**Kick-off: folding camera quadrotor**

Survey and inspection crews want an electric quadrotor that one person can carry to site. It needs a stabilised mount for their thermal camera. We plan 200 a year.

**Size and lift**
- Opposite rotor axes stand 600 mm apart.
- Take-off mass is 5 kg at most. That includes the camera and 0.9 kg of other equipment under the body.
- Full thrust is 98 N in all.
- It hovers for 20 minutes with the camera alone.
- It flies with or without the extra equipment, and without ballast.

**Carrying and turnaround**
- With the propellers off, it fits a case 700 x 330 x 330 mm inside.
- Folding and changing the battery take no tools.

**Camera**
- The camera weighs 400 g and measures 136 x 92 x 57 mm. It has a 1/4-20 socket in its side, at least 5.5 mm deep, and a 3.5 mm jack in front. A later one may weigh 100 g more.
- It must turn 150° to each side, and look from 20° up to straight down.
- It must stay level while the aircraft banks 40°, at any of those angles.
- The landing gear must be out of the picture when the camera looks level or lower.

**Use**
- Work is outdoors, in dust and damp air but not in rain.
- Landings reach 3 g.

We assemble in-house. We have the suppliers usual in this trade: machining, sheet cutting, casting, moulding, forming, printing, composites, circuit boards, and catalogue motors and electronics.

# The design

**Loads that size everything**

At 5 kg the aircraft weighs 49 N, so each rotor hovers at 12.3 N and gives 24.5 N at full thrust. A 3 g landing puts 74 N on each of two legs. Gimbal and heavier camera weigh about 1.12 kg, or 33 N at 3 g.

**Decisions**

1. **15-inch propellers.** Rotors 600 mm apart diagonally are 424 mm from their neighbours. Propellers of 17 inches (432 mm) would overlap. At 380 mm, the tips clear by 44 mm. Thirteen-inch ones would raise hover power by about 15%, through their smaller disc.

2. **Four arms that fold flat.** A rigid cross is over 424 mm wide and misses the case. Arms that fold down would hang below the skids: they reach 286 mm from their hinges, which stand 212 mm above the ground. Mine swing 45° about vertical posts, the front pair forward and the rear pair aft. Folded, the aircraft is 627 mm long over the motor mounts and 287 mm wide over the skids.

3. **16 x 14 mm carbon tube.** Thrust acts 248 mm from the post: 24.5 x 248 = 6.1 N m. At the pin hole the section modulus is about 124 mm³, which gives 49 MPa even if the clamp takes nothing. A 12 x 10 tube has 40% of the stiffness, and less room for the leads inside.

4. **A post held in both plates.** The plates are 2 mm thick and 22 mm apart. Spigots on the post turn 6.1 N m into 255 N at each plate, so its screws don't carry the bending. Acetal clips locate the arm open and folded. A knurled screw through both plates locks it in flight.

5. **Direct-drive rotors.** At 7,000 rpm and 24.5 N, I estimate 330 W at the shaft, or 0.45 N m. The 5008 motor gives 0.4 N m continuously and 0.55 peak. At 400 rpm/V that is about 19 A, within the 30 A controller.

6. **Blades that swing.** Each turns on a steel bush between two bars. A blade of about 12 g pulls some 560 N, or 14 MPa on average across the root beside the bush. That leaves out the peak at the hole's edge and fatigue in damp glass-filled nylon; overspeed and endurance runs must show that the root holds.

7. **A lithium-ion pack.** Twelve 21700 cells give 22.2 V x 12 Ah = 266 Wh in 980 g. A polymer pack at about 170 Wh/kg would weigh 1.6 kg and use up most of the payload.

8. **The camera ahead of the body.** The gimbal needs about 183 mm of height with the lens pointing down, and the pack's underside is 146 mm above the ground. Hanging the camera under it would mean longer legs. I put the yaw axis 152 mm ahead of centre on two 10 x 8 mm carbon rails, in rubber bushes. The rails overhang by 74 mm: 33 x 74 / 2 / 58 mm³ = 21 MPa each.

9. **The pack balances the camera.** Its tray slides 80 mm aft in slots. Moving 1.03 kg by 76 mm shifts the centre of mass by about 20 mm in 4 kg. Other equipment straps under the pack and is trimmed with it, so no ballast is needed.

10. **Three direct-drive gimbal axes.** Geared servos would add backlash to the picture. Each 4108 motor gives 0.12 N m, so the load must balance. The 0.93 kg that turns in yaw would lie 27 mm off the axis with a fixed joint: 0.25 N m on its side, too much. A slot in the yaw arm lets the rest move 35 mm aft; 28 mm balances this camera. Roll and pitch have slots too. Hollow 10 mm shafts take the leads through yaw and pitch, and a loop crosses roll. A post and a dowel stop yaw at 170° each way.

11. **Gimbal bearings.** The roll motor's fare worst. At 3 g its load of about 0.8 kg pulls 23.5 N some 105 mm ahead of them. Their middles are 8 mm apart, so the front one takes about 320 N, against a static rating of some 435 N.

12. **Legs that swing up 70°.** Fixed legs would stand in the picture. A 10 mm gearmotor turns an M3 screw; at 800 rpm the 30.5 mm stroke takes 4.6 s. It pulls 14 N at no less than 17.7 mm in the end positions, or 0.25 N m. A leg of about 65 g, taken as if all at the skid, needs 0.13 N m. The screw locks itself.

13. **Landing goes through the screw.** The skid stands 55 mm outside its pivot, so landing pushes the leg outward: 74 x 55 / 24.8 = 164 N along the drive. A nut on the screw passes this to a wall of the case, ahead of the gearmotor.

14. **The upper plate is the power board.** A four-layer board carries up to 80 A, the 5 V and 12 V converters and the leg bridges. Its copper is still to be sized for the heat at 80 A. A separate board would add weight. The lower plate is also glass-epoxy: heavier than carbon sheet, but it doesn't conduct beside the board.

**Making 200 a year**

- *Injection moulded:* motor mounts, caps, blades and tee halves in PA6-GF30, and clips in acetal. There are 800 to 1,600 of each family, enough for moulds. The shapes have draft and simple partings; the clips need slides.
- *Rubber moulded:* skid caps.
- *Vacuum formed:* the ASA canopy.
- *Routed:* glass-epoxy plates and the laminate gimbal plate.
- *Milled in 6061:* clamps, hangers, leg fittings, blade bars and gimbal arms.
- *Turned:* posts, motor bases, bells, shafts, bushes, lead nuts and locks.
- *Laser cut:* yaw carrier and camera bracket; the bracket is then bent.
- *Printed in PA12:* retract cases and plugs, antenna housing and sensor holder. Most are hollow, and there are at most 400 of each.
- *Bought:* tubes, stators, magnet rings, bearings, gearmotors, pack, radios and flight controller.

**Leads**

- Supply and signal run inside each arm and come up through a grommet in the power board to sockets on top.
- Gimbal leads are tied or gripped on both sides of every joint.
- The pack's lead has a loop for the tray's full travel.

**Assembly and service**

1. Build the motors. Back the upper inner ring while pressing in the shaft, so no force passes through the balls. Fit the lower bearing and clip last.
2. Build arms, legs and drives.
3. Fit hangers, posts, leg forks and the folded-arm clips to the lower plate.
4. Lower each arm, open, onto its post. Fit the video transmitter, close with the power board, and fit the locks.
5. Fit the rails and both trays, then slide on the gimbal.
6. Fit flight controller, canopy, camera and propellers.
7. Balance the gimbal. Set the pack's tray while it is empty, strap on the pack, and plug it in last.

**Verdict on each target**

- **600 mm between axes:** met, 2 x 300 mm.
- **5 kg with 0.9 kg of equipment:** to be weighed. My estimates run from 4.0 to 4.12 kg; the higher would leave 0.88 kg, or 0.78 kg with the heavier camera. For that case 4.12 + 0.1 + 0.9 - 5 = 0.12 kg must come out, plus what the longer upright and legs add, first from the milled parts, whose stiffness then needs checking.
- **98 N thrust:** to be tested. It needs more than the motors' continuous torque, so the windings' temperature must be measured there.
- **20 minutes' hover:** to be tested. At 4 kg I estimate 490 W; 80% of 266 Wh lasts 26 minutes.
- **No ballast:** met by the tray's travel. With the camera alone, an estimated 7 mm of forward offset remains, or about 10 mm with the heavier one. The front rotors stand 212 mm ahead of centre, so they carry at most 10 / 212 = 5% more.
- **Case:** met as drawn, at 627 x 287 x 293 mm; to be checked again with the longer legs. At 5 kg at most, plus the case, one person can carry it.
- **No tools:** met for folding and changing the pack. Taking the propellers off for the case needs a key. So does re-trimming for other equipment, with the pack off.
- **Camera fit:** met. The tripod screw enters 4.5 mm. The yaw slot also balances 100 g more, at about (0.93 x 27 + 0.1 x 60) / 1.0 = 31 of its 35 mm.
- **Yaw 150°:** met, 170° each way.
- **20° up to straight down:** met, 60° up to 130° down.
- **Level at 40° of bank:** missed in part. Roll reaches 45°, but only 25° with the camera more than 30° down, where its tail would meet the yaw hub. A longer upright must carry the camera clear of the hub. The upright's length is still to be worked out; the legs grow with it, and the case has 37 mm of height left. Turned sideways, the camera may need 40° of upward pitch just to look level in such a bank, so pitch runs from 60° up (20 + 40) to 130° down (90 + 40). The lens sweeps 81 mm round the pitch axis, which clears the roll arm 96 mm behind it.
- **Gear out of the picture:** missed in a bank, otherwise to be tested with the camera's field of view. In level flight the raised skids stay about 18° or more above the lens, but in a bank the lower one drops toward the picture. It lies 97 mm above the pitch axis and 247 mm outside it, so at about 22° a level camera turned that way looks straight at it. Legs raised clear of that would meet the propellers, so I ask the buyer: may a skid show whenever the aircraft banks, in a side wind as well as in turns?
- **Dust and damp:** to be tested. Motors rely on bearing shields and varnish, without seals. The power board and the gimbal's boards lie open and need a protective coating, which isn't in the model yet.
- **3 g landings:** to be tested with the longer legs, which add to the 164 N along the drive. With the leg down, only 8 mm of the rod remains in its guide, and the front roll bearing reaches about three quarters of its static rating. Drive load and guide length must first be worked out for the new legs.
- **200 a year:** the processes above suit it; our own assembly hours are still to be estimated.

The model that follows still has the short upright, the short legs and the full weight. I won't release it until upright and legs are changed, the power board's copper is sized, the open boards have their coating, the tests above are passed and the buyer has accepted a skid in the picture whenever it banks; the weight holds it up only if the scales show over 4 kg.

design.py (build123d, millimetres) builds the pieces and their assembly, and ends with product, the parts list, where each made piece names the folder of its shop programs. Its other words: bodies: what moves as one, the first standing still; joins: how the copies of a body hold; joints: a tree, each at 0 in the pose drawn; stops: copies that meet at the end of a range; loops: pins that close a linkage; couples: gears, screws, belts and cables; followers: pushed along until they touch; cables: drawn only; order: each copy with the way it comes from, and how far; show: about six seconds of the product at work; limbs: a latch, tab or flap that bends as part of its piece; carries: the load of its use; yearly: how many are made in a year; spec: the ratings, loads, sizes and flows of such a product; drives: what moves each axis; tools: tool points with their payload; balances: it walks, flies, swims or balances. Part 1 of 4:

FILE: design.py
"""Folding quadrotor, 600 mm diagonal, with retracting legs and a three-axis camera gimbal. The nose points to -y."""

import math
from types import SimpleNamespace

from build123d import *


BASE = (Align.CENTER, Align.CENTER, Align.MIN)
HANG = (Align.CENTER, Align.CENTER, Align.MAX)
CLEAR = {2: 2.4, 2.5: 2.9, 3: 3.4, 4: 4.5}  # clearance holes by thread
TAPPING_D, PILOT_D = 2.2, 1.7  # thread-forming screws in plastic
CORE = {2: 1.6, 2.5: 2.05, 3: 2.5, 4: 3.3}  # tap drills
LEAD_IN = 0.3
PIN_D = 3  # dowels, ISO 2338
PIN_TIGHT, PIN_FREE, PIN_PRINTED = 2.98, 3.05, 3.3
TUBE_PIN_L, PEG_D, PEG_H = 6, 2.9, 1.5  # dowels and moulded pegs stand in cross holes of the tubes, and clock what is clamped on them
SUNK_D, SUNK_HOLE = {2.5: 5.6, 3: 6.7}, {2.5: 3, 3: 3.4}  # heads of ISO 10642 screws, and the holes under them
SLIT, SAW_D, SAW_NECK = 1, 25, 6
RING_CORD = 1.5  # O-rings

# Centre frame
ARM_Z, PLATE_GAP, PLATE_T = 212, 22, 2
LOWER_Z = ARM_Z - PLATE_GAP / 2 - PLATE_T
UPPER_Z = ARM_Z + PLATE_GAP / 2
DECK_Z = UPPER_Z + PLATE_T
PLATE_QUARTER = [(33, 101), (57, 99), (57, 85), (78, 62), (76, 55), (94, 25)]
LOWER_WINDOWS = [((0, 4), 30, 36), ((0, -60), 26, 56), ((0, 45), 26, 26), ((-42, 0), 24, 24), ((42, 0), 24, 24)]  # lightening and lead ways
POST_D, POST_PLAY, POST_THREAD, POST_SPIGOT = 8, 0.05, 8, (5, 1.8)  # the spigots take the arm's bending moment into both plates
POST_WASHER, SHIM = (9, 3.2, 0.8), (12, 8.2, 0.5)
DECK_WAY, GROMMET_BORE, GROMMET_LIP = 28, 22, (33, 1.5)  # the arms' leads come up through it
# Mouths of the power plate's sockets (x, y, the angle they face), and the pads of the pack's lead
LEG_SOCKET, GIMBAL_SOCKET, VIDEO_SOCKET = (80, -34, 270), (-6, -97, 270), (0, 32, 270)
POWER_SOCKET, SERVO_SOCKET = (-41, -88, 0), (-41, -72, 0)  # these two take their plugs from above; the angle is their latch's
ESC_SOCKET, SIGNAL_SOCKET, PACK_PADS, PACK_PAD_HOLE = (38, 8), (30, 22), [(-7, 52), (7, 52)], 4.4

# Arms, measured along the arm from the centre
MOTOR_R = 300
ARMS = {"front right": 225, "front left": 315, "rear left": 45, "rear right": 135}
HANDS = [1, -1, 1, -1]  # 1: the rotor turns, and the arm folds, anticlockwise
TUBE_D, TUBE_BORE = 16, 14
FOLD, FOLD_R, FOLD_OFFSET = 45, 52, 13
ROOT_L, ROOT_D, ROOT_H, ROOT_EAR = 20, 20.5, 20.8, 12
ROOT_PINCH, ROOT_LUG_END, ROOT_LUG = 12, 15.5, 5
CLIP_R, CLIP_L, CLIP_WALL, CLIP_MOUTH, CLIP_BACK, CLIP_SCREWS = 81, 12, 2.2, 15, 15, (3.5, 11.8)
STOW_R = 114  # where a second clip takes the folded arm
CLIP_HOLE, CLIP_WINDOW, CLIP_CORE, CLIP_DRAFT, JAW_ROOT = 8, 3.2, (2.6, 2), 0.6, (-5.5, 7.2)
LOCK_R, LOCK_D, LOCK_GAP, LOCK_HOLE, LOCK_HEAD, LOCK_RING, LOCK_RELIEF = 86, 6, 0.3, 6.2, (12, 10), 1.2, 1.5
LOCK_SLOT = 1.5  # for a driver or a coin
LOCK_NUT, LOCK_SHANK, LOCK_NUT_HOLE, LOCK_PITCH = (8.74, 4), (6.5, 1.5), 6.4, 0.7  # M4 broaching standoff for circuit boards; its 6.68 knurl is drawn plain
LOCK_L = LOCK_RING + 2 * PLATE_T + PLATE_GAP - LOCK_SHANK[1]
LOCK_TIP = LOCK_L + LOCK_SHANK[1] + LOCK_NUT[1]

# Motor mounts, measured from the motor's axis and the tube's
MOUNT_PLAN = [(38, 9.5), (30, 17.5), (10, 19), (-18, 19), (-28, 16), (-35, 9.5)]
MOUNT_FLOOR, MOUNT_KNEE, MOUNT_TOP, MOUNT_WALL, MOUNT_BEVEL = -4, 4.5, 6, 2, 1.2
NOSE_BACK, NOSE_TOP, NOSE_CROWN, NOSE_CHIN = 28, 11.5, [(32, 9), (29, 12)], -1.5
NOSE_CORE = [(35.5, 8), (30.3, 12.5)], [(32, 8), (30.6, 9.5)]  # the nose is cored from below: the core's foot and its ridge
# Sections of the sleeve: x, half its width, the height of its flank, half the width of its flat, and its height
SLEEVE_ROWS = [(-72, 9.6, 4, 4.2, 9.3), (-69.5, 11, 4.5, 5, 10.5), (-39.5, 11, 4.5, 5, 10.5)]
WAIST_ROWS = {1: (-35.5, 9.3, 5, 5, 8), -1: (-35, 9.3, 2.5, 7.8, -MOUNT_FLOOR)}  # over and under the tube's axis
SLEEVE_GAP, SCARF = 0.5, 4  # the seam climbs at the waist, where the mount alone carries the thrust
NECK_W, TONGUE_END = 13, -27  # the cap's tongue is caught under the motor plate
SLEEVE_SCREWS = [(-64.5, y) for y in (-11.2, 11.2)]
MOUNT_SCREWS = [(x, s * y) for s in (-1, 1) for x, y in ((23.5, 13.5), (-24.5, 12.5))]
BOSS_D, EAR_H, EAR_DEPTH, DRAFT = 5.4, 3, 8, 1
PLATE_BOSS_D, PLATE_SCREW_SEAT = 6.4, 4.2  # the plate's screws come from below, with their heads sunk
TUBE_END, MOUNT_PEG, PLATE_BACK = -40, -53, -30
LEAD_TROUGH = [(-41, -3, -7), (-39.8, -3, -7), (-36, -1, -2), (-26, -1, -2)]  # x, knee and floor of the way for the leads
PLATE_WINDOWS = [(-23, 14, 7), (22, 10, 5)]  # x, length and width
ARM_TUBE_L = MOTOR_R + TUBE_END - FOLD_R + ROOT_L / 2
MOTOR_Z = MOUNT_TOP + PLATE_T
ESC_SIZE, ESC_X, ESC_VENT, PHASE_WAY, PHASE_ANGLE = (36, 22, 6), 2, (14, 3), 9, 32

# Outrunners, measured from the mounting face
LIFT = SimpleNamespace(ring_d=57, ring_z=10.5, ring_h=11, stator_d=50, stack_z=12, stack=8, base_d=44, flange=7, neck_d=20, tube_d=17, recess=2, recess_d=18,
                       bearing=(4, 13, 5), race=6.9, nose_d=6.5, clip=(3.2, 7, 0.6), clip_way=4.6, tail=0.1, channel=None, bore=0, bolt_circle=25, way_r=17.5, way_w=5, rim=2, crown_d=18, top=29.5, hub_d=17,
                       hollows=[(51, 22.7), (36, 25)], vent=(19.5, 10.5, 26), screw=3, screws=[(0, -6), (0, 6)], head=(7, 2))
GIMBAL = SimpleNamespace(ring_d=46, ring_z=6.5, ring_h=10.5, stator_d=39, stack_z=8, stack=7.5, base_d=46, flange=5, neck_d=20.5, tube_d=18, recess=3.5, recess_d=18,
                         bearing=(10, 15, 4), race=11.4, nose_d=11.2, clip=(9.5, 12.1, 1), clip_way=0, tail=1.6, channel=(10, 2), bore=7, bolt_circle=25, way_r=18.5, way_w=4, rim=3, crown_d=24, top=22, hub_d=22,
                         hollows=[(41, 18.5)], vent=(16.3, 8, 54), screw=2.5, screws=[(8.5, 0), (0, 8.5), (-8.5, 0), (0, -8.5)], head=(12, 1.5))
BORE_MOUTH = 0.5  # the hollow shafts are chamfered where leads turn into them
RIM_SLOT_D, RIM_SLOT_W, RIM_SLOT_DEPTH = 20, 2, 3  # four slots in the rim of a gimbal motor's base
SLOTS, POLES, RING_WALL, AIR_GAP, COIL_END = 24, 22, 1.5, 0.5, 1.8
PRESS, BEARING_PRESS, GLUE_GAP, PILOT_PLAY, WHEEL_RELIEF = 0.02, 0.01, 0.05, 0.05, (1, 0.2)
HUB_NOSE_H = 0.5

# Propellers, 15 x 5.5 inch
PROP_R, PROP_PITCH, PIVOT_R = 190, 140, 24
ADAPTER_D, ADAPTER_H, ADAPTER_GROOVES, HUB_HOLE, HUB_SPIGOT = 17, 8, (2.5, 5), 3.2, 2
BAR_W, BAR_HUB, LOWER_BAR_T, UPPER_BAR_T, BAR_WAIST, BAR_POST = 11, 19, 4, 2.5, 6, 5
BLADE_ROOT_W, BLADE_ROOT_T, BLADE_EDGE, WASHER_T, PIVOT_HOLE = 14, 4.5, 0.8, 0.5, 3.1
BLADE_SECTIONS = [(30, 11.5, 5.7, 3.8, 0), (38, 14, 6.2, 4, 0.35), (46, 24, 7.5, 3.7, 0.8), (54, 30, 9, 3.4, 0.97), (62, 31.5, 9.5, 3.2, 1), (78, 31, 9.5, 3, 1),
                  (102, 28, 9, 2.7, 1), (134, 23.5, 8, 2.3, 1), (PROP_R, 13, 5, 1.5, 1)]  # radius, chord, lead, thickness, share of the pitch angle
BLADE_STEP = 8
PIVOT_D, PIVOT_PLAY, RING_GAP, NYLON_T = 5, 0.2, 1.2, 0.5  # each blade turns on a bush, between an O-ring squeezed by a fifth and a nylon washer
PIVOT_L, BUSH_SEAT = RING_GAP + BLADE_ROOT_T + NYLON_T, 0.8
BAR_Z = LIFT.top + ADAPTER_H
BLADE_Z = BAR_Z + LOWER_BAR_T + RING_GAP + BLADE_ROOT_T / 2
ROTOR_TURNS = [132, 25, 117, 13]
BLADE_SWINGS = [(5, -5), (0, 2), (6, -6), (-2, 1)]
BLADE_FOLD = (-123, 153)

# Legs, measured outward and up
LEG_PIVOT, LEG_SPLAY, LEG_LIFT = (79, 202), 16, 70
SKID_D, SKID_BORE, SKID_L, SKID_Z = 10, 8, 245, 9
LEG_L = (LEG_PIVOT[1] - SKID_Z) / math.cos(math.radians(LEG_SPLAY))
SOCKET_D, SOCKET_FROM, SOCKET_FLOOR, SOCKET_TO, TONGUE_R, LEG_PINCH = 20, 8, 12, 34, 6.5, 12.5
LEG_EAR, SOCKET_EAR, SOCKET_PIN = (15.5, 8), 12, 18
SAW_X = LEG_EAR[0] + SAW_NECK / 2 + 1
FORK_W, FORK_SLOT, FORK_BACK, FORK_SCREWS = 20, 13, (60, 70), [(65, -5.5), (65, 5.5)]
FORK_HEEL, FORK_CHEEK_R = (-7, -2.5), 10  # the socket's shoulder lands on the heel when the leg is down
COLLAR_AT, COLLAR_T, COLLAR_EYE, COLLAR_FORK = 110, 8, 16.5, 12
DRIVE_PIVOT = (101, 218)
CASE_W, CASE_HEAD, CASE_SHOULDER, CASE_L = 12.6, 4, 28, 76
GEARMOTOR_D, SCREW_END, SCREW_PITCH, CASE_LEAD = 10, 75, 0.5, (2.6, -1.5)
THRUST_WALL, THRUST_NUT, THRUST_ROOM = 2, 2.4, (7.4, 3.7)  # a nut, bonded on the screw between washers, passes the landing to a wall of the case, ahead of the gearmotor
THRUST_Z = CASE_SHOULDER + THRUST_WALL
ROD_L, ROD_W, ROD_T, ROD_SLOT, ROD_WAY, ROD_PLAY = 51.5, 7, 6, 41, 3.6, 0.3
LEAD_NUT, NUT_FLANGE, BUFFER = (4.5, 5), (5.8, 1), (5.8, 3.5, 1.5)  # the rubber buffer keeps the screw from locking at the upper stop
NUT_SEAT = LEAD_NUT[1] + 1.5
TEE_D, TEE_H, TEE_BAR_D, TEE_BAR_L, TEE_GAP, TEE_EAR = 20, 30, 14, 34, 0.3, 3.5
TEE_SCREWS = [(-11.8, 26), (11.8, 26), (0, 9.5)]
TEE_BOSS, TEE_SEAT, TEE_PEG = 3.4, 7, 21
TEE_STOP = TEE_SCREWS[2][1] + TEE_BOSS
LEG_TUBE_L = LEG_L - SOCKET_FLOOR - TEE_STOP
CAP_D, CAP_L, CAP_DEPTH = 2 * SKID_Z, 21, 17

# Payload rails, and the equipment tray under them
RAIL_X, RAIL_Z, RAIL_FRONT, RAIL_L, RAIL_PLUG = 30, 186, -189, 172, (2, 6)
HANGER_Y, HANGER_D, HANGER_T, HANGER_SCREW, BUSH_D = (-78, -22), 20, 6, 7.5, 14
HANGER_THREAD, BUSH_LIP = 5.5, 1.5
CLAMP_T, CLAMP_D, CLAMP_H, CLAMP_PINCH, CLAMP_LUG_END, CLAMP_LUG = 8, 14, 9, 8.5, 11.5, 3
CLAMP_STOP = HANGER_T / 2 + BUSH_LIP + CLAMP_T / 2 + 0.1  # clamps stop the rails against the bushes
TRAY_W, TRAY_FRONT, TRAY_BACK, TRAY_LUG = 56, -72, -26, 4.5
TRAY_CLAMP_Y = (-46, HANGER_Y[1] - CLAMP_STOP)  # their screws stand behind the sweep of the yaw arm

# The pack's tray lies close under the lower plate, and slides aft to balance the gimbal
PACK_Y, PACK_TRIM, PACK_BALANCE = 54, (0, 80), 76
PACK_LOOP = 200  # the tail of the loop in the pack's lead: slack for the whole trim, and to pull the plug at its end
PACK_SCREW_X, PACK_SCREW_Y, PACK_SPACER = 11, (72, 96), (7, 3.2, 3)
PACK_NUT, PACK_SHANK, PACK_NUT_HOLE = (5.56, 3), (4.3, 1.5), 4.2  # M3 broaching standoff for circuit boards; its 4.68 knurl is drawn plain
STRAP_W, STRAP_T, STRAP_Y, STRAP_BAR, STRAP_SLOT = 20, 1, 34, 7, 3

# Canopy: the corners of its left half, and its facets by three corners each
CANOPY_WALL, RIM_Z, LEDGE_Z, ROOF_Z = 1.2, 231, 245, 283
CORNERS = dict(rim_side=(99, 63, RIM_Z), rim_front=(96, -46, RIM_Z), rim_cheek=(55, -99, RIM_Z), rim_nose=(20, -121, RIM_Z), rim_tail=(40, 112, RIM_Z),
               shoulder=(68, -2, 271), haunch=(76, 67, 264), temple=(81, -38, 255), cheek=(43, -86, 261), nose=(17, -117, 245), brow=(20, -49, 282),
               fin=(35, 100, 270), crest=(36, 23, 284), ledge_side=(82, -48, LEDGE_Z), ledge_back=(65, -54, LEDGE_Z), ledge_inner=(49, -71, LEDGE_Z),
               ledge_front=(48, -92, LEDGE_Z), eye=(62, -37.5, 264.5), lid=(43, -58, 268), gully=(21, 108, LEDGE_Z))
FACETS = [("rim_side", "rim_front", "shoulder"), ("rim_front", "rim_cheek", "temple"), ("rim_cheek", "rim_nose", "cheek"), ("shoulder", "brow", "cheek"),
          ("haunch", "shoulder", "crest"), ("fin", "crest", "haunch"), ("shoulder", "brow", "crest"), ("rim_side", "haunch", "fin")]
MIDDLE_FACETS = [("rim_nose", "nose"), ("nose", "brow"), ("rim_tail", "fin")]  # square to the plane of symmetry
SCOOP_WALLS = [("eye", "ledge_side", "ledge_back"), ("ledge_back", "ledge_inner", "eye"), ("ledge_inner", "ledge_front", "lid")]
GULLY_FLOOR = [(8, ROOF_Z), (80, LEDGE_Z)]
CANOPY_SCREWS = [(-62, -67), (62, -67), (0, 95)]
CANOPY_POST_D, CANOPY_POST_H = 7, LEDGE_Z - CANOPY_WALL - DECK_Z
VENT_MIDDLE, VENT_PITCH, VENT_L, VENT_W, VENT_SLANT = (23.5, 252), 7.6, 20, 2.5, 42
GNSS_Y, GNSS_W, GNSS_H, GNSS_WALL = -25, 29, 9.5, 1.2
GNSS_WAY = 12  # the receiver's 9 x 4 plug passes
BUTTON_AT, BUTTON_THREAD, BUTTON_HOLE, BUTTON_BUSH, BUTTON_BODY = (-8, 2), 5, 5.2, 3.3, (7, 6)

PACK_SIZE, PACK_EDGE = (73, 136, 44), 4  # two rows of six 21700 cells, and the protection board
XT90_NOSE, XT90_GRIP, XT90_PITCH = (19, 8, 8), (22, 16, 11), 10.9  # XT90
PAD_SIZE, PAD_AT = (10, 20, 4), (21, 54)  # the pads keep the pack clear of the tray's screw heads
CONTROLLER_SIZE, CONTROLLER_Y, CONTROLLER_PAD = (52, 36, 14), -80, 3
LOOM_X = -19  # the controller's two sockets for the power plate's looms
VIDEO_SIZE, VIDEO_R, VIDEO_ASIDE, VIDEO_SMA, ANTENNA_REACH, ANTENNA_DROP = (30, 22, 18), 78, 25.5, 6.5, 26, 38
VIDEO_SCREWS = [(-8, 5), (8, -5)]  # the transmitter hangs under the lower plate in the open air, which cools its metal case
SMA_ASIDE = 7
SMA_D, SMA_L, SMA_PITCH = 6.35, 5, 0.706  # SMA, 1/4-36
RADIO_SIZE, RADIO_R, RADIO_ASIDE, RADIO_AERIAL = (32, 26, 14), 78, -27.5, 82  # a quarter wave at 900 MHz
RECEIVER_SIZE, RECEIVER_Y, RECEIVER_SOCKET = (24, 40, 9), -50, -12

# Gimbal
YAW_Y, PITCH_Y, ROLL_Z, ROLL_BACK, PITCH_OUT = -152, -212, 91, -87, 72
ROLL, PITCH = 5, 20
TOP_PLATE_SIZE, TOP_CLAMP_Y, EYELET_D = (70, 68, 4), 29, 6
TOP_Z = RAIL_Z + CLAMP_H
CARRIER_T, CARRIER_HUB, CARRIER_ARM, CARRIER_TAB, CARRIER_PLAY = 2.5, 38, 6.8, 10, 0.1  # the yaw motor hangs on a cross that is let into the plate from below
LEAD_GROOVE, GRIP_R, GRIP_L, GRIP_WALL = (10, CARRIER_T), 12.5, 5, 1  # the leads reach the yaw axis in a groove under the plate, where the motor's base squeezes their sleeve
LINK_W, LINK_T, LINK_SLOT, BELL_HUB, BASE_HUB, HUB_BOSS = 14, 5, 4.2, 27, 33, 2
SWING_L, SLIDER_L, HUB_EYE = 80, 54, 3
LINER_D, LINER_L, LINER_FLANGE = 8, LINK_T, (11, 0.5)  # bushes line the arms where the leads turn into the hollow shafts
SHAFT_WAY = LINER_D + 2 * GLUE_GAP
YAW_ARM_T, YAW_SEAT = LINK_T + HUB_BOSS, (9.4, 3)  # the screw's head lies sunk along the slot, and so passes under the hangers
YAW_TRIM, YAW_BALANCE = (-5, 35), 28  # travel of the corner along the yaw arm, and where it balances this camera
CORNER_W, CORNER_SHORT, CORNER_LONG, CORNER_LIP, CORNER_THUMB, CORNER_SCREW, CORNER_SLOT = 18, 16, 46, 1.5, 9, 35, 10
CORNER_RIB, CORNER_POCKET = (12, 14, 25), 10  # the ribs' height and where it runs level; the screw lies in a pocket between them
YAW_ARM_Z = TOP_Z - GIMBAL.top - YAW_ARM_T
YAW_SCREW_R = ROLL_BACK - YAW_Y - CORNER_THUMB
YAW_ARM_L = YAW_SCREW_R + YAW_TRIM[1] + CORNER_THUMB + 1
ROLL_ARM_Y = ROLL_BACK - GIMBAL.top - LINK_T - PITCH_Y
SLIDER_X = PITCH_OUT - GIMBAL.top - LINK_T
THUMB_D, THUMB_H, THUMB_L, CORNER_THREAD = 16, 3.5, 12, 8.5  # DIN 653 M4 x 12
YAW_WASHER = (9, 4.3, 0.8)  # the yaw arm carries the whole gimbal, so its screw is tightened by key
STOP_R, STOP_D, STOP_L, STOP_PIN = 27, 6, 17.5, 12  # a dowel in the yaw arm finds its zero on this post, which also keeps the leads from winding up
YAW_END = math.floor(10 * (180 - 2 * math.degrees(math.asin((PIN_D + STOP_D) / 4 / STOP_R)))) / 10
BOARD_T, GIMBAL_BOARD_W, GIMBAL_BOARD_R, GIMBAL_BOARD_HOLES, BOARD_HOLE_D, SPACERS = 1.6, 50, 3, 42, 2.7, (3, 9)
SHELF_Y, SHELF_Z, SHELF_T, SHELF_W, SHELF_ENDS = -12, -39, 5, 10, (-66, 44)
SHELF_SCREWS, SHELF_KNOBS = [(x, SHELF_Y) for x in (-58.5, -51.5)], [(x, SHELF_Y) for x in (22, 30.5, 39)]
KNOB_D, KNOB_H, KNOB_L, SHELF_TRIM = 7, 7, 10, 3  # knurled M3 screws; the shelf slides by so much each way
FINGER_TIP, FINGER_ROOT, FINGER_LIP = (-10, 1.2), (16, 5.5), 3  # x and thickness of the corner's finger under the shelf; its end guides the slider
HEEL_T, HEEL_TOP, HEEL_THUMB = 8, -36, -43  # the corner's heel on the slider
CAMERA_SIDE, CAMERA_FRONT, CAMERA_BACK, CAMERA_SCREW = -65, -28, 61, (-5, -4)
CAMERA_ROWS = [(CAMERA_FRONT, 22, -31, 24, 18), (4, 22, -29, 24, 19), (20, 20, -27, 26, 19), (31, 19, -27, 26, 19), (34, 18, -27, 24, 18), (43, 17, -27, 24, 18),
               (46, 16, -27, 21, 17), (CAMERA_BACK, 14, -27, 18, 15)]  # y, left side, bottom, top, corner radius
CAMERA_TAIL, CAMERA_RIBS, CAMERA_BUTTONS = 7, range(-20, 5, 4), [(-13, 10), (-5, 10), (-13, 16), (-5, 16)]
PANEL_DEPTH, SHOULDER_RIBS = 0.8, (17, 34, 51, 68)  # the ribs run on over the shoulder, at these angles
CAMERA_SEAMS = (-31, -5)
LENS_AT, LENS_D, LENS_FRONT, GLASS_D, GLASS_DEPTH = (0, -4), 54, -75, 34, 15
TRIPOD_D, TRIPOD_OUT = 6.35, 4.5  # 1/4-20 to ISO 1222, for sockets from 5.5 deep
ANGLE_T, ANGLE_W, ANGLE_TOP, ANGLE_STEP, ANGLE_FOOT, TRIPOD_HOLE = 3, 38, 6, -32.5, 17.5, 6.6
# Mouths of the gimbal controller's sockets (x, y, the angle they face)
GIMBAL_SOCKETS = dict(power=(24, -9.5, 0), control=(24, 2, 0), yaw=(24, 10.5, 0), pitch=(8, 24, 90), inertial=(-7, 24, 90), roll=(-4, -24, 270))
IMU_SIZE, IMU_Y, IMU_Z, IMU_PLAY, IMU_SCREW_L, IMU_SOCKET = (13, 14), -32, -29, 0.2, 3, (5, -2.5, 0)  # its socket lies on its back
HOLDER_DEPTH, HOLDER_WALL, HOLDER_CHEEK, HOLDER_EAR, HOLDER_SILL = 14, 1.2, 2.8, 7, 2
HOLDER_ROOM, HOLDER_LEDGE, HOLDER_WINDOW, HOLDER_NUT = 8, 0.8, (7.6, 4), (4.3, 1.6)  # room behind the board, the way of its plug, and the trap for a nut
HOLDER_FLANGE, HOLDER_SCREWS = (14, 7, 3.5), [(-14, IMU_Z), (-7.5, IMU_Z)]
IMU_X = CAMERA_SIDE - ANGLE_T - HOLDER_WALL - IMU_SIZE[0] / 2
RED_PLUG, RED_PLUG_AT = (15, 4, 7), 20
VIDEO_PLUG = (6.5, 13, 4)  # one at the gimbal's mount and one before the pitch motor
CAMERA_JACK, JACK_D, JACK_L, JACK_GRIP, JACK_TAIL = (-56, -18), 3.5, 14, (6, 6), 7  # 3.5 mm jack, four poles
CABLE_D, FEED_D, PHASE_D = 1.6, 1.3, 1  # signal cables, 24 AWG supply and 28 AWG phase leads of the gimbal
# Ties: the width and thickness of what each goes round, and the leads beside that as (side, span, height)
TIE_BANDS = dict(arm=(LINK_W, LINK_T, [(0, 3.4, CABLE_D), (180, 3.3, PHASE_D)]), yaw=(LINK_W, YAW_ARM_T, [(90, 6.2, CABLE_D + PHASE_D)]),
                 upright=(CORNER_W, CORNER_RIB[0] + LINK_T, [(0, 11, CABLE_D), (180, 5, CABLE_D)]), slider=(LINK_W, LINK_T, [(180, 3.4, CABLE_D)]),
                 shelf=(SHELF_W, SHELF_T, [(0, 3.4, CABLE_D)]))
ROLL_TIE, PITCH_TIE, YAW_TIE, UPRIGHT_TIE, SLIDER_TIE, SHELF_TIE = 35, 41, 33, YAW_ARM_Z - 20, 26, -30

# Pins of the retract drive
LEG_PLANE = Pos(LEG_PIVOT[0], 0, LEG_PIVOT[1]) * Rot(0, -LEG_SPLAY, 0)
EYE_DOWN = (LEG_PLANE * Pos(COLLAR_EYE, 0, -COLLAR_AT)).position
EYE_UP = (LEG_PLANE * Rot(0, -LEG_LIFT, 0) * Pos(COLLAR_EYE, 0, -COLLAR_AT)).position
DRIVE_TOP = Vector(DRIVE_PIVOT[0], 0, DRIVE_PIVOT[1])
DRIVE_L = (EYE_DOWN - DRIVE_TOP).length
STROKE = math.floor(100 * (DRIVE_L - (EYE_UP - DRIVE_TOP).length)) / 100
ROD_STOP = DRIVE_L - ROD_L - NUT_FLANGE[1] - BUFFER[2] - STROKE  # the buffer meets the case here when the leg is up
DRIVE_PLANE = Pos(DRIVE_TOP) * Rot(0, -math.degrees(math.asin((EYE_DOWN.X - DRIVE_TOP.X) / DRIVE_L)), 0)


def polar(r, angle):
    return (r * math.cos(math.radians(angle)), r * math.sin(math.radians(angle)))


def on_arm(k, along, aside):
    """A point of arm k on the plates; aside counts toward the side that the arm folds to."""
    p = Vector(along, aside * HANDS[k]).rotate(Axis.Z, list(ARMS.values())[k])
    return (p.X, p.Y)


def folded(k, along, aside, angle=FOLD):
    """Where that point of arm k lies once the arm has swung about its post."""
    p = Vector(along - FOLD_R, aside + FOLD_OFFSET).rotate(Axis.Z, angle)
    return on_arm(k, FOLD_R + p.X, p.Y - FOLD_OFFSET)


def four_ways(x, y):
    return [(x, y), (-x, y), (-x, -y), (x, -y)]


def both_sides(half):
    """A closed outline from its half on +y."""
    return [*half, *[(x, -y) for x, y in reversed(half)]]


POSTS = [on_arm(k, FOLD_R, -FOLD_OFFSET) for k in range(4)]
FORK_HOLES = [(s * x, s * y) for s in (-1, 1) for x, y in FORK_SCREWS]
CLIP_HOLES = [on_arm(k, CLIP_R + s * CLIP_SCREWS[0], -CLIP_SCREWS[1]) for k in range(4) for s in (-1, 1)]
CLIP_HOLES += [folded(k, STOW_R + s * CLIP_SCREWS[0], CLIP_SCREWS[1]) for k in range(4) for s in (-1, 1)]
LOCKS = [on_arm(k, LOCK_R, (TUBE_D + LOCK_D) / 2 + LOCK_GAP) for k in range(4)]
KEY_HOLES = [on_arm(k, FOLD_R, ROOT_PINCH) for k in range(4)]  # a key reaches the arms' pinch screws through them
HANGERS = [(x, y) for y in HANGER_Y for x in (RAIL_X, -RAIL_X)]
HANGER_HOLES = [(x + s * HANGER_SCREW, y) for x, y in HANGERS for s in (-1, 1)]
TRAY_CLAMPS = [(x, y) for y in TRAY_CLAMP_Y for x in (RAIL_X, -RAIL_X)]
TRAY_HOLES = [(x - math.copysign(CLAMP_PINCH, x), y) for x, y in TRAY_CLAMPS]
TRAY_Z = RAIL_Z - CLAMP_H - PLATE_T
PACK_SCREWS = [(x, y) for y in PACK_SCREW_Y for x in (PACK_SCREW_X, -PACK_SCREW_X)]
PACK_TRAY_Z = LOWER_Z - PACK_SPACER[2] - PLATE_T
TOP_HOLES = four_ways(RAIL_X, TOP_CLAMP_Y)
RAIL_CLAMPS = [(x, YAW_Y + y) for x, y in TOP_HOLES] + [(x, HANGER_Y[0] + CLAMP_STOP) for x in (RAIL_X, -RAIL_X)]  # the last two stop the rails against the front bushes
VIDEO = Rot(0, 0, ARMS["rear right"]) * Pos(VIDEO_R, VIDEO_ASIDE, LOWER_Z - VIDEO_SIZE[2])
VIDEO_HOLES = [tuple((VIDEO * Pos(x, y)).position)[:2] for x, y in VIDEO_SCREWS]
RADIO = Rot(0, 0, ARMS["rear left"]) * Pos(RADIO_R, RADIO_ASIDE, LOWER_Z - RADIO_SIZE[2])
STOP_AT = (0, -STOP_R)
BOARD_HOLES = four_ways(GIMBAL_BOARD_HOLES / 2, GIMBAL_BOARD_HOLES / 2)
PACK_Z = PACK_TRAY_Z - PAD_SIZE[2] - PACK_SIZE[2]
PADS = [(x, PACK_Y + y) for x, y in four_ways(*PAD_AT)]
PLATE_OUTLINE = both_sides([*[(x, y) for x, y in reversed(PLATE_QUARTER)], *[(-x, y) for x, y in PLATE_QUARTER]])


def bolt_circle(m):
    return [polar(m.bolt_circle / 2, a) for a in range(0, 360, 90)]


def turned(profile, mode=Mode.ADD):
    """Revolves a closed (radius, z) outline about z, into the part being built."""
    revolve(Plane.XZ * Face(Wire.make_polygon(profile)), Axis.Z, mode=mode)


def drill(points, d, z0, z1):
    """Upright holes from z0 to z1, in the part being built."""
    with Locations(*[(x, y, z0) for x, y in points]):
        Cylinder(d / 2, z1 - z0, align=BASE, mode=Mode.SUBTRACT)


def lead_in(d, *faces):
    """Chamfers the mouths of a bore along z, in the part being built; faces are levels with the way they look."""
    for z, looks in faces:
        turned([(0, z - looks * LEAD_IN), (d / 2, z - looks * LEAD_IN), (d / 2 + LEAD_IN, z), (0, z)], Mode.SUBTRACT)


def cross_drill(x, z, d, length):
    """A hole along y, in the part being built."""
    with Locations((x, 0, z)):
        Cylinder(d / 2, length, rotation=(90, 0, 0), mode=Mode.SUBTRACT)


def side_drill(z, d, length, way):
    """A hole from the z axis out along y, toward the sign of way, in the part being built."""
    with Locations((0, 0, z)):
        Cylinder(d / 2, length, rotation=(-90 * way, 0, 0), align=BASE, mode=Mode.SUBTRACT)


def peg(x, y, z, way):
    """A moulded peg that stands from a tube's seat into its cross hole, in the part being built."""
    with Locations(Pos(x, y, z - way * 0.5) * Rot(90 - 90 * way, 0, 0)):
        Cone(PEG_D / 2, PEG_D / 2 - 0.1, PEG_H + 0.5, align=BASE)


def tapped(places, d, depth, run_out=1.5):
    """Blind tapped holes that go down the -z of each place, in the part being built."""
    with Locations(*places):
        Cylinder(d / 2, depth, align=HANG, mode=Mode.SUBTRACT)
        Cylinder(CORE[d] / 2, depth + run_out, align=HANG, mode=Mode.SUBTRACT)


def facing(at, z, x=None):
    """A place at a point, with its z along a direction."""
    return Plane(at, x_dir=x, z_dir=z).location


def down(x, y, z):
    return facing((x, y, z), (0, 0, -1))


def up_to(points, z):
    return [Pos(x, y, z) for x, y in points]


def down_to(points, z):
    return [down(x, y, z) for x, y in points]


def inset(points, d):
    """A convex anticlockwise outline, moved in by d."""
    moved = []
    for a, b, c in zip(points[-1:] + points[:-1], points, points[1:] + points[:1]):
        u, v = (Vector(b) - Vector(a)).normalized(), (Vector(c) - Vector(b)).normalized()
        p = Vector(b) + Vector(-u.Y - v.Y, u.X + v.X) * (d / (1 + u.dot(v)))
        moved.append((p.X, p.Y))
    return moved


def faceted(points, levels):
    """A solid through one outline at several (z, inset) levels."""
    return Solid.make_loft([Wire.make_polygon([(x, y, z) for x, y in inset(points, d)]) for z, d in levels], ruled=True)


def draft(depth):
    return abs(depth) * math.tan(math.radians(DRAFT))


def joints_on_circle(sketch, centre, d):
    """The corners of a sketch that lie on a circle."""
    return [v for v in sketch.vertices() if abs(math.dist((v.X, v.Y), centre) - d / 2) < 0.001]


# ---------------------------------------------------------------- centre frame

def make_lower_plate():
    with BuildPart() as plate:
        with BuildSketch() as outline:
            Polygon(*PLATE_OUTLINE, align=None)
            with Locations((-FORK_BACK[1] - 29, 0), (FORK_BACK[1] + 29, 0)):
                RectangleRounded(60, FORK_W + 4, 2, mode=Mode.SUBTRACT)  # the leg forks hang through
            fillet([v for v in outline.vertices() if abs(v.Y) > FORK_W], 2)
            for at, w, h in LOWER_WINDOWS:
                with Locations(at):
                    RectangleRounded(w, h, 6, mode=Mode.SUBTRACT)
        extrude(amount=PLATE_T)
        drill(POSTS, POST_SPIGOT[0], 0, PLATE_T)
        drill(FORK_HOLES, CLEAR[3], 0, PLATE_T)
        drill(VIDEO_HOLES, CLEAR[2.5], 0, PLATE_T)
        with Locations(*up_to(HANGER_HOLES, PLATE_T)):
            CounterSinkHole(SUNK_HOLE[2.5] / 2, SUNK_D[2.5] / 2, counter_sink_angle=90)  # the arm clamps swing over them
        drill(PACK_SCREWS, PACK_NUT_HOLE, 0, PLATE_T)
        drill(CLIP_HOLES, CLEAR[2], 0, PLATE_T)
        drill(LOCKS, LOCK_HOLE, 0, PLATE_T)
    return plate.part


def make_power_plate():
    with BuildPart() as plate:
        with BuildSketch() as outline:
            Polygon(*PLATE_OUTLINE, align=None)
            fillet(outline.vertices(), 2)
            Circle(DECK_WAY / 2, mode=Mode.SUBTRACT)
        extrude(amount=PLATE_T)
        drill(POSTS, POST_SPIGOT[0], 0, PLATE_T)
        drill(FORK_HOLES + KEY_HOLES, CLEAR[3], 0, PLATE_T)
        drill(CLIP_HOLES, CLEAR[2], 0, PLATE_T)
        drill(LOCKS, LOCK_NUT_HOLE, 0, PLATE_T)
        drill(CANOPY_SCREWS, CLEAR[4], 0, PLATE_T)
        drill(PACK_PADS, PACK_PAD_HOLE, 0, PLATE_T)
    return plate.part


def post_profile(d, height, spigot=None):
    """The outside of a post from its foot to its top; a spigot stands out at each end."""
    r, c = d / 2, LEAD_IN
    foot = [(r - c, 0), (r, c)]
    if spigot:
        r, length = (spigot[0] - POST_PLAY) / 2, spigot[1]
        foot = [(r - c, -length), (r, c - length), (r, 0), *foot]
    return foot + [(r, height - z) for r, z in reversed(foot)]


def post(profile, thread):
    foot, top = profile[0][1], profile[-1][1]
    with BuildPart() as pillar:
        turned([(CORE[thread] / 2, foot), *profile, (CORE[thread] / 2, top)])
        tapped([Pos(0, 0, top), down(0, 0, foot)], thread, POST_THREAD, 0)
    return pillar.part


POST_PROFILE = post_profile(POST_D - POST_PLAY, PLATE_GAP, POST_SPIGOT)
CANOPY_POST_PROFILE, STOP_PROFILE = post_profile(CANOPY_POST_D, CANOPY_POST_H), post_profile(STOP_D, STOP_L)


def make_post():
    return post(POST_PROFILE, 3)


def make_canopy_post():
    return post(CANOPY_POST_PROFILE, 4)


def make_arm_clamp():
    """The tube lies along z; the pivot post passes along y, and the pinch screw beside it."""
    with BuildPart() as clamp:
        with BuildSketch() as outline:
            Circle(ROOT_D / 2)
            Rectangle(ROOT_LUG_END, 2 * ROOT_LUG, align=(Align.MIN, Align.CENTER))
            fillet([v for v in joints_on_circle(outline, (0, 0), ROOT_D) if v.X > 0 and abs(v.Y) > 1], 4.2)
            back = -FOLD_OFFSET - ROOT_EAR / 2
            Polygon(*both_sides([(0, ROOT_D / 2), (back + ROOT_EAR, ROOT_H / 2), (back + 1, ROOT_H / 2), (back, ROOT_H / 2 - 1)]), align=None)
            Circle(TUBE_D / 2, mode=Mode.SUBTRACT)
        extrude(amount=ROOT_L / 2, both=True)
        lead_in(TUBE_D, (ROOT_L / 2, 1), (-ROOT_L / 2, -1))
        Box(ROOT_D, SLIT, ROOT_L, align=(Align.MIN, Align.CENTER, Align.CENTER), mode=Mode.SUBTRACT)
        cross_drill(-FOLD_OFFSET, 0, POST_D, ROOT_H)
        side_drill(0, PIN_TIGHT, ROOT_H, 1)
        cross_drill(ROOT_PINCH, 0, 3, ROOT_H)
        with Locations((ROOT_PINCH, 0, 0)):
            Cylinder(CLEAR[3] / 2, 5, rotation=(-90, 0, 0), align=BASE, mode=Mode.SUBTRACT)
        with Locations((ROOT_PINCH, ROOT_LUG, 0)):
            Cylinder(3, 5, rotation=(-90, 0, 0), align=BASE, mode=Mode.SUBTRACT)  # spot face
    return clamp.part


def clip_cores(end):
    """What hollows one end of an arm clip as far as its window: two pilot holes, and a slot between them."""
    face, depth = Plane((-CLIP_SCREWS[1], end * PLATE_GAP / 2, 0), x_dir=(1, 0, 0), z_dir=(0, -end, 0)), CLIP_HOLE + 0.5
    with BuildPart() as cores:
        with BuildSketch(face):
            RectangleRounded(*CLIP_CORE, 0.5)
        extrude(amount=depth, taper=CLIP_DRAFT)
        with Locations(*[face * Pos(0, side * CLIP_SCREWS[0]) for side in (-1, 1)]):
            Cylinder(PILOT_D / 2, depth, align=BASE)
    return cores.solids()


def make_arm_clip():
    """The tube lies along z and snaps in from +x."""
    outer, cores = TUBE_D / 2 + CLIP_WALL, clip_cores(1) + clip_cores(-1)
    throat = math.sqrt(TUBE_D**2 - CLIP_MOUTH**2) / 2
    with BuildPart() as clip:
        with BuildSketch() as outline:
            Circle(outer)
            with Locations((-CLIP_BACK, 0)):
                Rectangle(CLIP_BACK - TUBE_D / 2 - 0.5, PLATE_GAP, align=(Align.MIN, Align.CENTER))
            fillet([v for v in joints_on_circle(outline, (0, 0), 2 * outer) if v.X < 0], 1.6)
            Circle(TUBE_D / 2, mode=Mode.SUBTRACT)
            Polygon(*both_sides([(outer + 1, outer + 1), (throat + 2, outer + 1), (throat + 2, CLIP_MOUTH / 2 + 0.6), (throat, CLIP_MOUTH / 2), (0, CLIP_MOUTH / 2)]), align=None, mode=Mode.SUBTRACT)
            with Locations((-CLIP_SCREWS[1], 0)):
                RectangleRounded(CLIP_WINDOW, PLATE_GAP - 2 * CLIP_HOLE, 0.3, mode=Mode.SUBTRACT)
        extrude(amount=CLIP_L / 2, taper=CLIP_DRAFT)
        mirror(about=Plane.XY)
        add(cores, mode=Mode.SUBTRACT)
    return clip.part


def make_arm_lock():
    """A knurled pin that is screwed up through both plates behind the open arm"""
    (d, h), r, tip = LOCK_HEAD, LOCK_D / 2, LOCK_TIP
    with BuildPart() as lock:
        turned([(0, -h), (d / 2 - 0.5, -h), (d / 2, 0.5 - h), (d / 2, -0.5), (d / 2 - 0.5, 0), (r, 0), (r, LOCK_L - LEAD_IN), (r - LEAD_IN, LOCK_L), (1.5, LOCK_L),
                (1.5, LOCK_L + LOCK_RELIEF), (2, LOCK_L + LOCK_RELIEF), (2, tip - 0.5), (1.5, tip), (0, tip)])
        with Locations((0, 0, -h)):
            Box(d, LOCK_SLOT, LOCK_SLOT, align=BASE, mode=Mode.SUBTRACT)
    return lock.part


def make_hanger():
    """The rail lies along z; +y is up."""
    drop = LOWER_Z - RAIL_Z
    with BuildPart() as hanger:
        with BuildSketch():
            Circle(HANGER_D / 2)
            Rectangle(HANGER_D, drop, align=(Align.CENTER, Align.MIN))
            Circle(BUSH_D / 2, mode=Mode.SUBTRACT)
        extrude(amount=HANGER_T / 2, both=True)
        lead_in(BUSH_D, (HANGER_T / 2, 1), (-HANGER_T / 2, -1))
        tapped([facing((x, drop, 0), (0, 1, 0)) for x in (-HANGER_SCREW, HANGER_SCREW)], 2.5, HANGER_THREAD)
    return hanger.part


def rail_bush():
    with BuildPart() as bush:
        r, seat, lip, h = SKID_D / 2, BUSH_D / 2, BUSH_D / 2 + 1, HANGER_T / 2
        turned([(r, -h - BUSH_LIP), (lip, -h - BUSH_LIP), (lip, -h), (seat, -h), (seat, h), (lip, h), (lip, h + BUSH_LIP), (r, h + BUSH_LIP)])
    return bush.part


def slit_clamp(lug):
    """The rail lies along z, and the plate on +y."""
    with BuildPart() as clamp:
        with BuildSketch() as outline:
            Circle(CLAMP_D / 2)
            Rectangle(CLAMP_D, CLAMP_H, align=(Align.CENTER, Align.MIN))
            with Locations((0, -lug)):
                Rectangle(CLAMP_LUG_END, CLAMP_H + lug, align=(Align.MIN, Align.MIN))
            fillet([v for v in joints_on_circle(outline, (0, 0), CLAMP_D) if v.X > 1], 3.2)
            Circle(SKID_D / 2, mode=Mode.SUBTRACT)
        extrude(amount=CLAMP_T / 2, both=True)
        lead_in(SKID_D, (CLAMP_T / 2, 1), (-CLAMP_T / 2, -1))
        Box(CLAMP_D, SLIT, CLAMP_T, align=(Align.MIN, Align.CENTER, Align.CENTER), mode=Mode.SUBTRACT)
    return clamp.part


def make_tray_clamp():
    """One screw comes up through the tray, holds the clamp on it and draws the slit shut"""
    body = slit_clamp(TRAY_LUG)
    with BuildPart() as clamp:
        add(body)
        cross_drill(CLAMP_PINCH, 0, 3, 2 * CLAMP_H)
        with Locations((CLAMP_PINCH, 0, 0)):
            Cylinder(CLEAR[3] / 2, CLAMP_H, rotation=(-90, 0, 0), align=BASE, mode=Mode.SUBTRACT)
    return clamp.part


def make_rail_clamp():
    """Is screwed under the gimbal plate; the pinch screw comes from -y."""
    body = slit_clamp(CLAMP_LUG)
    with BuildPart() as clamp:
        add(body)
        Cylinder(1.5, CLAMP_H, rotation=(-90, 0, 0), align=BASE, mode=Mode.SUBTRACT)
        cross_drill(CLAMP_PINCH, 0, 2.5, 2 * CLAMP_H)
        with Locations((CLAMP_PINCH, 0, 0)):
            Cylinder(CLEAR[2.5] / 2, CLAMP_LUG, rotation=(90, 0, 0), align=BASE, mode=Mode.SUBTRACT)
        with Locations((CLAMP_PINCH, -CLAMP_LUG, 0)):
            Cylinder(2.5, 3, rotation=(90, 0, 0), align=BASE, mode=Mode.SUBTRACT)  # spot face
    return clamp.part


def make_tray():
    with BuildPart() as tray:
        with BuildSketch():
            with Locations((0, (TRAY_FRONT + TRAY_BACK) / 2)):
                RectangleRounded(TRAY_W, TRAY_BACK - TRAY_FRONT, 4)
        extrude(amount=PLATE_T)
        drill(TRAY_HOLES, CLEAR[3], 0, PLATE_T)
    return tray.part


def make_battery_tray():
    """Slides on four screws, which end its travel; each strap is woven round a bar at either edge, and so passes under them"""
    width, length, _ = PACK_SIZE
    front, back = PACK_SCREW_Y[0] - PACK_Y - PACK_TRIM[1], PACK_SCREW_Y[1] - PACK_Y - PACK_TRIM[0]
    with BuildPart() as tray:
        with BuildSketch():
            RectangleRounded(width, length, PACK_EDGE)
            with Locations(*[(x, (front + back) / 2) for x in (-PACK_SCREW_X, PACK_SCREW_X)]):
                SlotOverall(back - front + 3, CLEAR[3], rotation=90, mode=Mode.SUBTRACT)
            with Locations(*four_ways(width / 2 - STRAP_BAR - STRAP_SLOT / 2, STRAP_Y)):
                SlotCenterToCenter(STRAP_W, STRAP_SLOT, rotation=90, mode=Mode.SUBTRACT)
        extrude(amount=PLATE_T)
    return tray.part


# ---------------------------------------------------------------- canopy

def facet(corners, wall):
    """The plane of a facet, facing out of the canopy, and moved in by wall."""
    a, b, c = map(Vector, corners)
    normal = (b - a).cross(c - a).normalized()
    normal *= math.copysign(1, normal.Z)
    return Plane(a - normal * wall, z_dir=normal)


def corners(names):
    return [CORNERS[name] for name in names]


def across(a, b):
    """Three corners of the facet that runs from side to side through the (y, z) points a and b."""
    return [(0, *a), (1, *a), (0, *b)]


def canopy_hollow(planes, floor, wall):
    """What lies outside all the planes and over the floor."""
    with BuildPart() as hollow:
        with Locations((0, 0, floor - wall)):
            Box(300, 300, 80, align=BASE)
        for plane in planes:
            split(bisect_by=facet(plane, wall), keep=Keep.TOP)
    return hollow.part

def canopy_form(wall=0.0, skirt=0.0):
    """The canopy's outside, or with wall its inside, which runs on below the rim by skirt."""
    left, right = corners(("fin", "crest", "gully")), [(-x, y, z) for x, y, z in corners(("fin", "crest", "gully"))]
    scoop = canopy_hollow([corners(names) for names in SCOOP_WALLS], LEDGE_Z, wall)
    gully = canopy_hollow([left, right, across(*GULLY_FLOOR)], LEDGE_Z, wall)
    with BuildPart() as form:
        with Locations((0, 0, RIM_Z - skirt)):
            Box(300, 300, ROOF_Z - wall - RIM_Z + skirt, align=BASE)
        for names in FACETS:
            for side in (1, -1):
                split(bisect_by=facet([(side * x, y, z) for x, y, z in corners(names)], wall), keep=Keep.BOTTOM)
        for a, b in MIDDLE_FACETS:
            split(bisect_by=facet(across(CORNERS[a][1:], CORNERS[b][1:]), wall), keep=Keep.BOTTOM)
        for hollow in (scoop, scoop.mirror(Plane.YZ), gully):
            add(hollow, mode=Mode.SUBTRACT)
    return form.part


def vent_plane(side):
    """On the side facet, at the middle vent, with x running level."""
    flank = facet([(side * x, y, z) for x, y, z in corners(FACETS[0])], 0)
    middle = flank.intersect(Axis((0, *VENT_MIDDLE), (1, 0, 0)))
    return Plane(middle, x_dir=Vector(0, 0, 1).cross(flank.z_dir), z_dir=flank.z_dir)


def make_canopy():
    outside, inside = canopy_form(), canopy_form(CANOPY_WALL, 1)
    with BuildPart() as canopy:
        add(outside)
        chamfer(canopy.edges().sort_by_distance((0, *CORNERS["gully"][1:]))[0], 1)  # the tail's lip and the fins' tips are blunt
        for side in (1, -1):
            x, y, z = CORNERS["fin"]
            split(bisect_by=Plane((side * x, y, z), z_dir=(0, 1, 0.7)).offset(-1.1), keep=Keep.BOTTOM)
        add(inside, mode=Mode.SUBTRACT)
        for side in (1, -1):
            with BuildSketch(vent_plane(side)):
                with GridLocations(VENT_PITCH, 0, 3, 1):
                    SlotOverall(VENT_L, VENT_W, rotation=90 - side * VENT_SLANT)
            extrude(amount=2 * CANOPY_WALL, both=True, mode=Mode.SUBTRACT)
        drill(CANOPY_SCREWS, CLEAR[4], LEDGE_Z - 2, LEDGE_Z)
        drill([(0, GNSS_Y)], GNSS_WAY, ROOF_Z - 2, ROOF_Z)
        drill([BUTTON_AT], BUTTON_HOLE, ROOF_Z - 2, ROOF_Z)
    return canopy.part


def make_gnss_housing():
    with BuildPart() as housing:
        Box(GNSS_W, GNSS_W, GNSS_H, align=BASE)
        chamfer(housing.edges().group_by(Axis.Z)[-1] + housing.edges().filter_by(Axis.Z), 0.5)
        Box(GNSS_W - 2 * GNSS_WALL, GNSS_W - 2 * GNSS_WALL, GNSS_H - GNSS_WALL, align=BASE, mode=Mode.SUBTRACT)
    return housing.part


# ---------------------------------------------------------------- motor mounts

def lofted(sections):
    """A solid through outlines of (x, y, z) corners."""
    return Solid.make_loft([Wire.make_polygon(section) for section in sections], ruled=True)


def sleeve_form(way, run_on=0):
    """The upper (1) or lower (-1) half of the eight-sided sleeve; its waist may run on into the bay."""
    x, *waist = WAIST_ROWS[way]
    rows = [*SLEEVE_ROWS, (x, *waist), *[(x + run_on, *waist)] * bool(run_on)]
    return lofted([[(x + math.copysign(draft(z), MOUNT_PEG - x), y, way * z) for z, y in both_sides([(0, w), (flank, w - 0.2), (height, flat)])] for x, w, flank, flat, height in rows])


def sleeve_ears(way, height):
    """The two screw bosses of a half sleeve, in the part being built."""
    with Locations(*[Pos(x, y, 0) * Rot(90 - 90 * way, 0, 0) for x, y in SLEEVE_SCREWS]):
        Cone(BOSS_D / 2, BOSS_D / 2 - draft(height), height, align=BASE)


def under_seam(lift):
    """All that lies below the seam between mount and cap, once that is lifted."""
    seam = [(-120, lift), (TUBE_END, lift), (TUBE_END + SCARF, SCARF + lift), (20, SCARF + lift), (20, -40), (-120, -40)]
    return lofted([[(x, y, z) for x, z in seam] for y in (-50, 50)])


def nose_core():
    foot, ridge = map(both_sides, NOSE_CORE)
    return lofted([[(x, y, z) for x, y in plan] for plan, z in ((foot, MOUNT_FLOOR), (inset(foot, 0.2), MOUNT_KNEE - 0.5), (ridge, NOSE_TOP - 2.8))])


def bay_plan(front, back):
    """The mount's outline between two stations."""
    (_, front_y), (x0, y0), (x1, y1) = MOUNT_PLAN[1], *MOUNT_PLAN[-2:]
    return both_sides([(front, front_y), *MOUNT_PLAN[2:-1], (back, y0 + (y1 - y0) * (back - x0) / (x1 - x0))])


def mount_outside():
    """The mount as a solid, before its bay, seat and holes."""
    plan, scarf, lean = both_sides(MOUNT_PLAN), sleeve_form(1, 4) & under_seam(0), 0.1
    brow = inset(plan, lean)[:2]
    nose = [[(x, y, z) for x, y in both_sides([*half, (back, half[-1][1])])] for half, back, z in ((brow, NOSE_BACK, MOUNT_KNEE), (NOSE_CROWN, NOSE_BACK + 0.2, NOSE_TOP))]
    with BuildPart() as outside:
        add(faceted(plan, [(MOUNT_FLOOR, 1.5), (MOUNT_FLOOR + 1.5, lean), (0, 0), (MOUNT_KNEE, lean)]))
        add(faceted(bay_plan(MOUNT_PLAN[1][0], MOUNT_PLAN[-1][0]), [(MOUNT_KNEE, lean), (MOUNT_TOP, MOUNT_BEVEL)]))
        add(lofted(nose))
        split(bisect_by=Plane((MOUNT_PLAN[0][0], 0, NOSE_CHIN), z_dir=(MOUNT_FLOOR - NOSE_CHIN, 0, MOUNT_PLAN[0][0] - MOUNT_PLAN[1][0])), keep=Keep.TOP)
        add([sleeve_form(-1, 4), scarf])
        sleeve_ears(-1, EAR_DEPTH)
        add(nose_core(), mode=Mode.SUBTRACT)
    return outside.part


def lead_trough():
    r = TUBE_BORE / 2
    return lofted([[(x, y, z) for z, y in both_sides([(MOUNT_TOP, r), (knee, r - 0.2), (floor, 4)])] for x, knee, floor in LEAD_TROUGH])


def screw_seats():
    """The hollows under the mount that take the heads of the plate's screws."""
    with BuildPart() as seats:
        with Locations(*up_to(MOUNT_SCREWS, MOUNT_FLOOR)):
            Cone(PLATE_SCREW_SEAT / 2 + 0.1, PLATE_SCREW_SEAT / 2, MOUNT_WALL, align=BASE)
    return seats.solids()


def make_motor_mount():
    outside, floor, seats = mount_outside(), MOUNT_FLOOR + MOUNT_WALL, screw_seats()
    bay, wall = bay_plan(NOSE_BACK + MOUNT_WALL, PLATE_BACK - MOUNT_WALL), MOUNT_WALL + MOUNT_BEVEL / 2
    with BuildPart() as mount:
        add(outside)
        add(faceted(bay, [(floor, wall + 1), (floor + 1, wall + 0.2), (MOUNT_TOP, wall)]), mode=Mode.SUBTRACT)  # the speed controller's bay
        with Locations(*up_to(MOUNT_SCREWS, floor)):
            Cone(PLATE_BOSS_D / 2, PLATE_BOSS_D / 2 - draft(MOUNT_TOP - floor), MOUNT_TOP - floor, align=BASE)
        with Locations((TUBE_END, 0, 0)):
            Cylinder(TUBE_D / 2, 40, rotation=(0, -90, 0), align=BASE, mode=Mode.SUBTRACT)
        add([lead_trough(), *seats], mode=Mode.SUBTRACT)
        peg(MOUNT_PEG, 0, -TUBE_D / 2, 1)
        with BuildSketch(Plane.XY.offset(floor)):
            with Locations(*[(ESC_X + s * (ESC_SIZE[0] / 2 + ESC_VENT[1]), 0) for s in (-1, 1)]):
                SlotOverall(*ESC_VENT, rotation=90)
        extrude(amount=-MOUNT_WALL, mode=Mode.SUBTRACT)  # air in and rain out
        drill(MOUNT_SCREWS, CLEAR[2], floor, MOUNT_TOP)
        drill(SLEEVE_SCREWS, PILOT_D, -EAR_DEPTH, 0)
    return mount.part


def cap_hollow():
    """The cap's seat for the tube, and the way on from it for the leads"""
    r, end = TUBE_BORE / 2, TUBE_END + 0.3
    way = lofted([[(x, y, z) for z, y in both_sides([(0, r - 0.3), (3, r - 0.5), (roof, 3)])] for x, roof in ((TUBE_END - 1, r), (end, r), (WAIST_ROWS[1][0] - 0.3, SCARF + SLEEVE_GAP))])
    with BuildPart() as hollow:
        with Locations((end, 0, 0)):
            Cylinder(TUBE_D / 2, 40, rotation=(0, -90, 0), align=BASE)
        add(way)
    return hollow.part


def make_mount_cap():
    hollow, under, waist = cap_hollow(), SCARF + SLEEVE_GAP, WAIST_ROWS[1][0]
    with BuildPart() as cap:
        add(sleeve_form(1))
        sleeve_ears(1, EAR_H)
        add(faceted(both_sides([(PLATE_BACK - 0.3, NECK_W / 2), (waist - 2, NECK_W / 2)]), [(under, 0), (MOUNT_TOP, 0.1), (MOTOR_Z, 1.5)]))
        add(faceted(both_sides([(TONGUE_END, NECK_W / 2), (waist - 2, NECK_W / 2)]), [(under, 0), (MOUNT_TOP, 0.1)]))
        add([under_seam(SLEEVE_GAP), hollow], mode=Mode.SUBTRACT)
        with Locations(*up_to(SLEEVE_SCREWS, EAR_H)):
            Cone(2.25, 2.25 + draft(EAR_DEPTH), EAR_DEPTH, align=BASE, mode=Mode.SUBTRACT)  # room for the heads
        drill(SLEEVE_SCREWS, CLEAR[2], 0, EAR_H)
    return cap.part


def make_motor_plate():
    with BuildPart() as plate:
        with BuildSketch() as outline:
            Polygon(*inset(bay_plan(NOSE_BACK - 0.3 + MOUNT_BEVEL, PLATE_BACK - MOUNT_BEVEL), MOUNT_BEVEL), align=None)
            fillet(outline.vertices(), 2)
            Circle(5, mode=Mode.SUBTRACT)
            for x, length, width in PLATE_WINDOWS:
                with Locations((x, 0)):
                    SlotOverall(length, width, rotation=90, mode=Mode.SUBTRACT)  # air for the speed controller
            with Locations(polar(LIFT.way_r, PHASE_ANGLE)):
                SlotOverall(PHASE_WAY, LIFT.way_w, rotation=PHASE_ANGLE + 90, mode=Mode.SUBTRACT)  # phase leads
        extrude(amount=PLATE_T)
        drill(bolt_circle(LIFT), CLEAR[3], 0, PLATE_T)
        drill(MOUNT_SCREWS, CLEAR[2], 0, PLATE_T)
    return plate.part


# ---------------------------------------------------------------- motors

def stack_top(m):
    return m.stack_z + m.stack


def base_profile(m):
    seat, width, top, c = (m.bearing[1] - BEARING_PRESS) / 2, m.bearing[2], stack_top(m), LEAD_IN
    outside = [(m.base_d / 2 - 1, 0), (m.base_d / 2, 1), (m.base_d / 2, m.flange - c), (m.base_d / 2 - c, m.flange), (m.neck_d / 2, m.flange), (m.neck_d / 2, m.stack_z),
               (m.tube_d / 2, m.stack_z), (m.tube_d / 2, top - c), (m.tube_d / 2 - c, top)]
    inside = [(seat + c, top), (seat, top - c), (seat, top - width), (seat - 0.75, top - width), (seat - 0.75, m.recess + width), (seat, m.recess + width),
              (seat, m.recess + c), (seat + c, m.recess), (m.recess_d / 2, m.recess), (m.recess_d / 2, 0)]
    return outside, inside


def motor_base(m):
    outside, inside = base_profile(m)
    with BuildPart() as base:
        turned(outside + inside)
        with BuildSketch():
            for angle in range(45, 360, 90):
                SlotArc(Edge.make_circle(m.way_r, start_angle=angle - 20, end_angle=angle + 20), m.way_w)
        extrude(amount=m.flange, mode=Mode.SUBTRACT)
        drill(bolt_circle(m), 3, 0, m.flange)
        if m.channel:
            for angle in (45, 135):
                Box(2 * m.base_d, *m.channel, rotation=(0, 0, angle), align=BASE, mode=Mode.SUBTRACT)  # the leads lie here, clear of the bell
            with Locations((0, 0, m.flange / 2)):
                with PolarLocations((m.base_d + RIM_SLOT_D) / 2 - RIM_SLOT_DEPTH, 4):
                    Cylinder(RIM_SLOT_D / 2, RIM_SLOT_W, mode=Mode.SUBTRACT)
    return base.part


def bell_profile(m):
    spigot, shoulder = m.ring_d / 2 - RING_WALL - GLUE_GAP / 2, m.ring_z + m.ring_h
    return [(spigot - LEAD_IN, stack_top(m)), (spigot, stack_top(m) + LEAD_IN), (spigot, shoulder), (m.ring_d / 2, shoulder), (m.ring_d / 2, shoulder + m.rim - 0.5),
            (m.ring_d / 2 - 1, shoulder + m.rim), (m.crown_d / 2, m.top)]
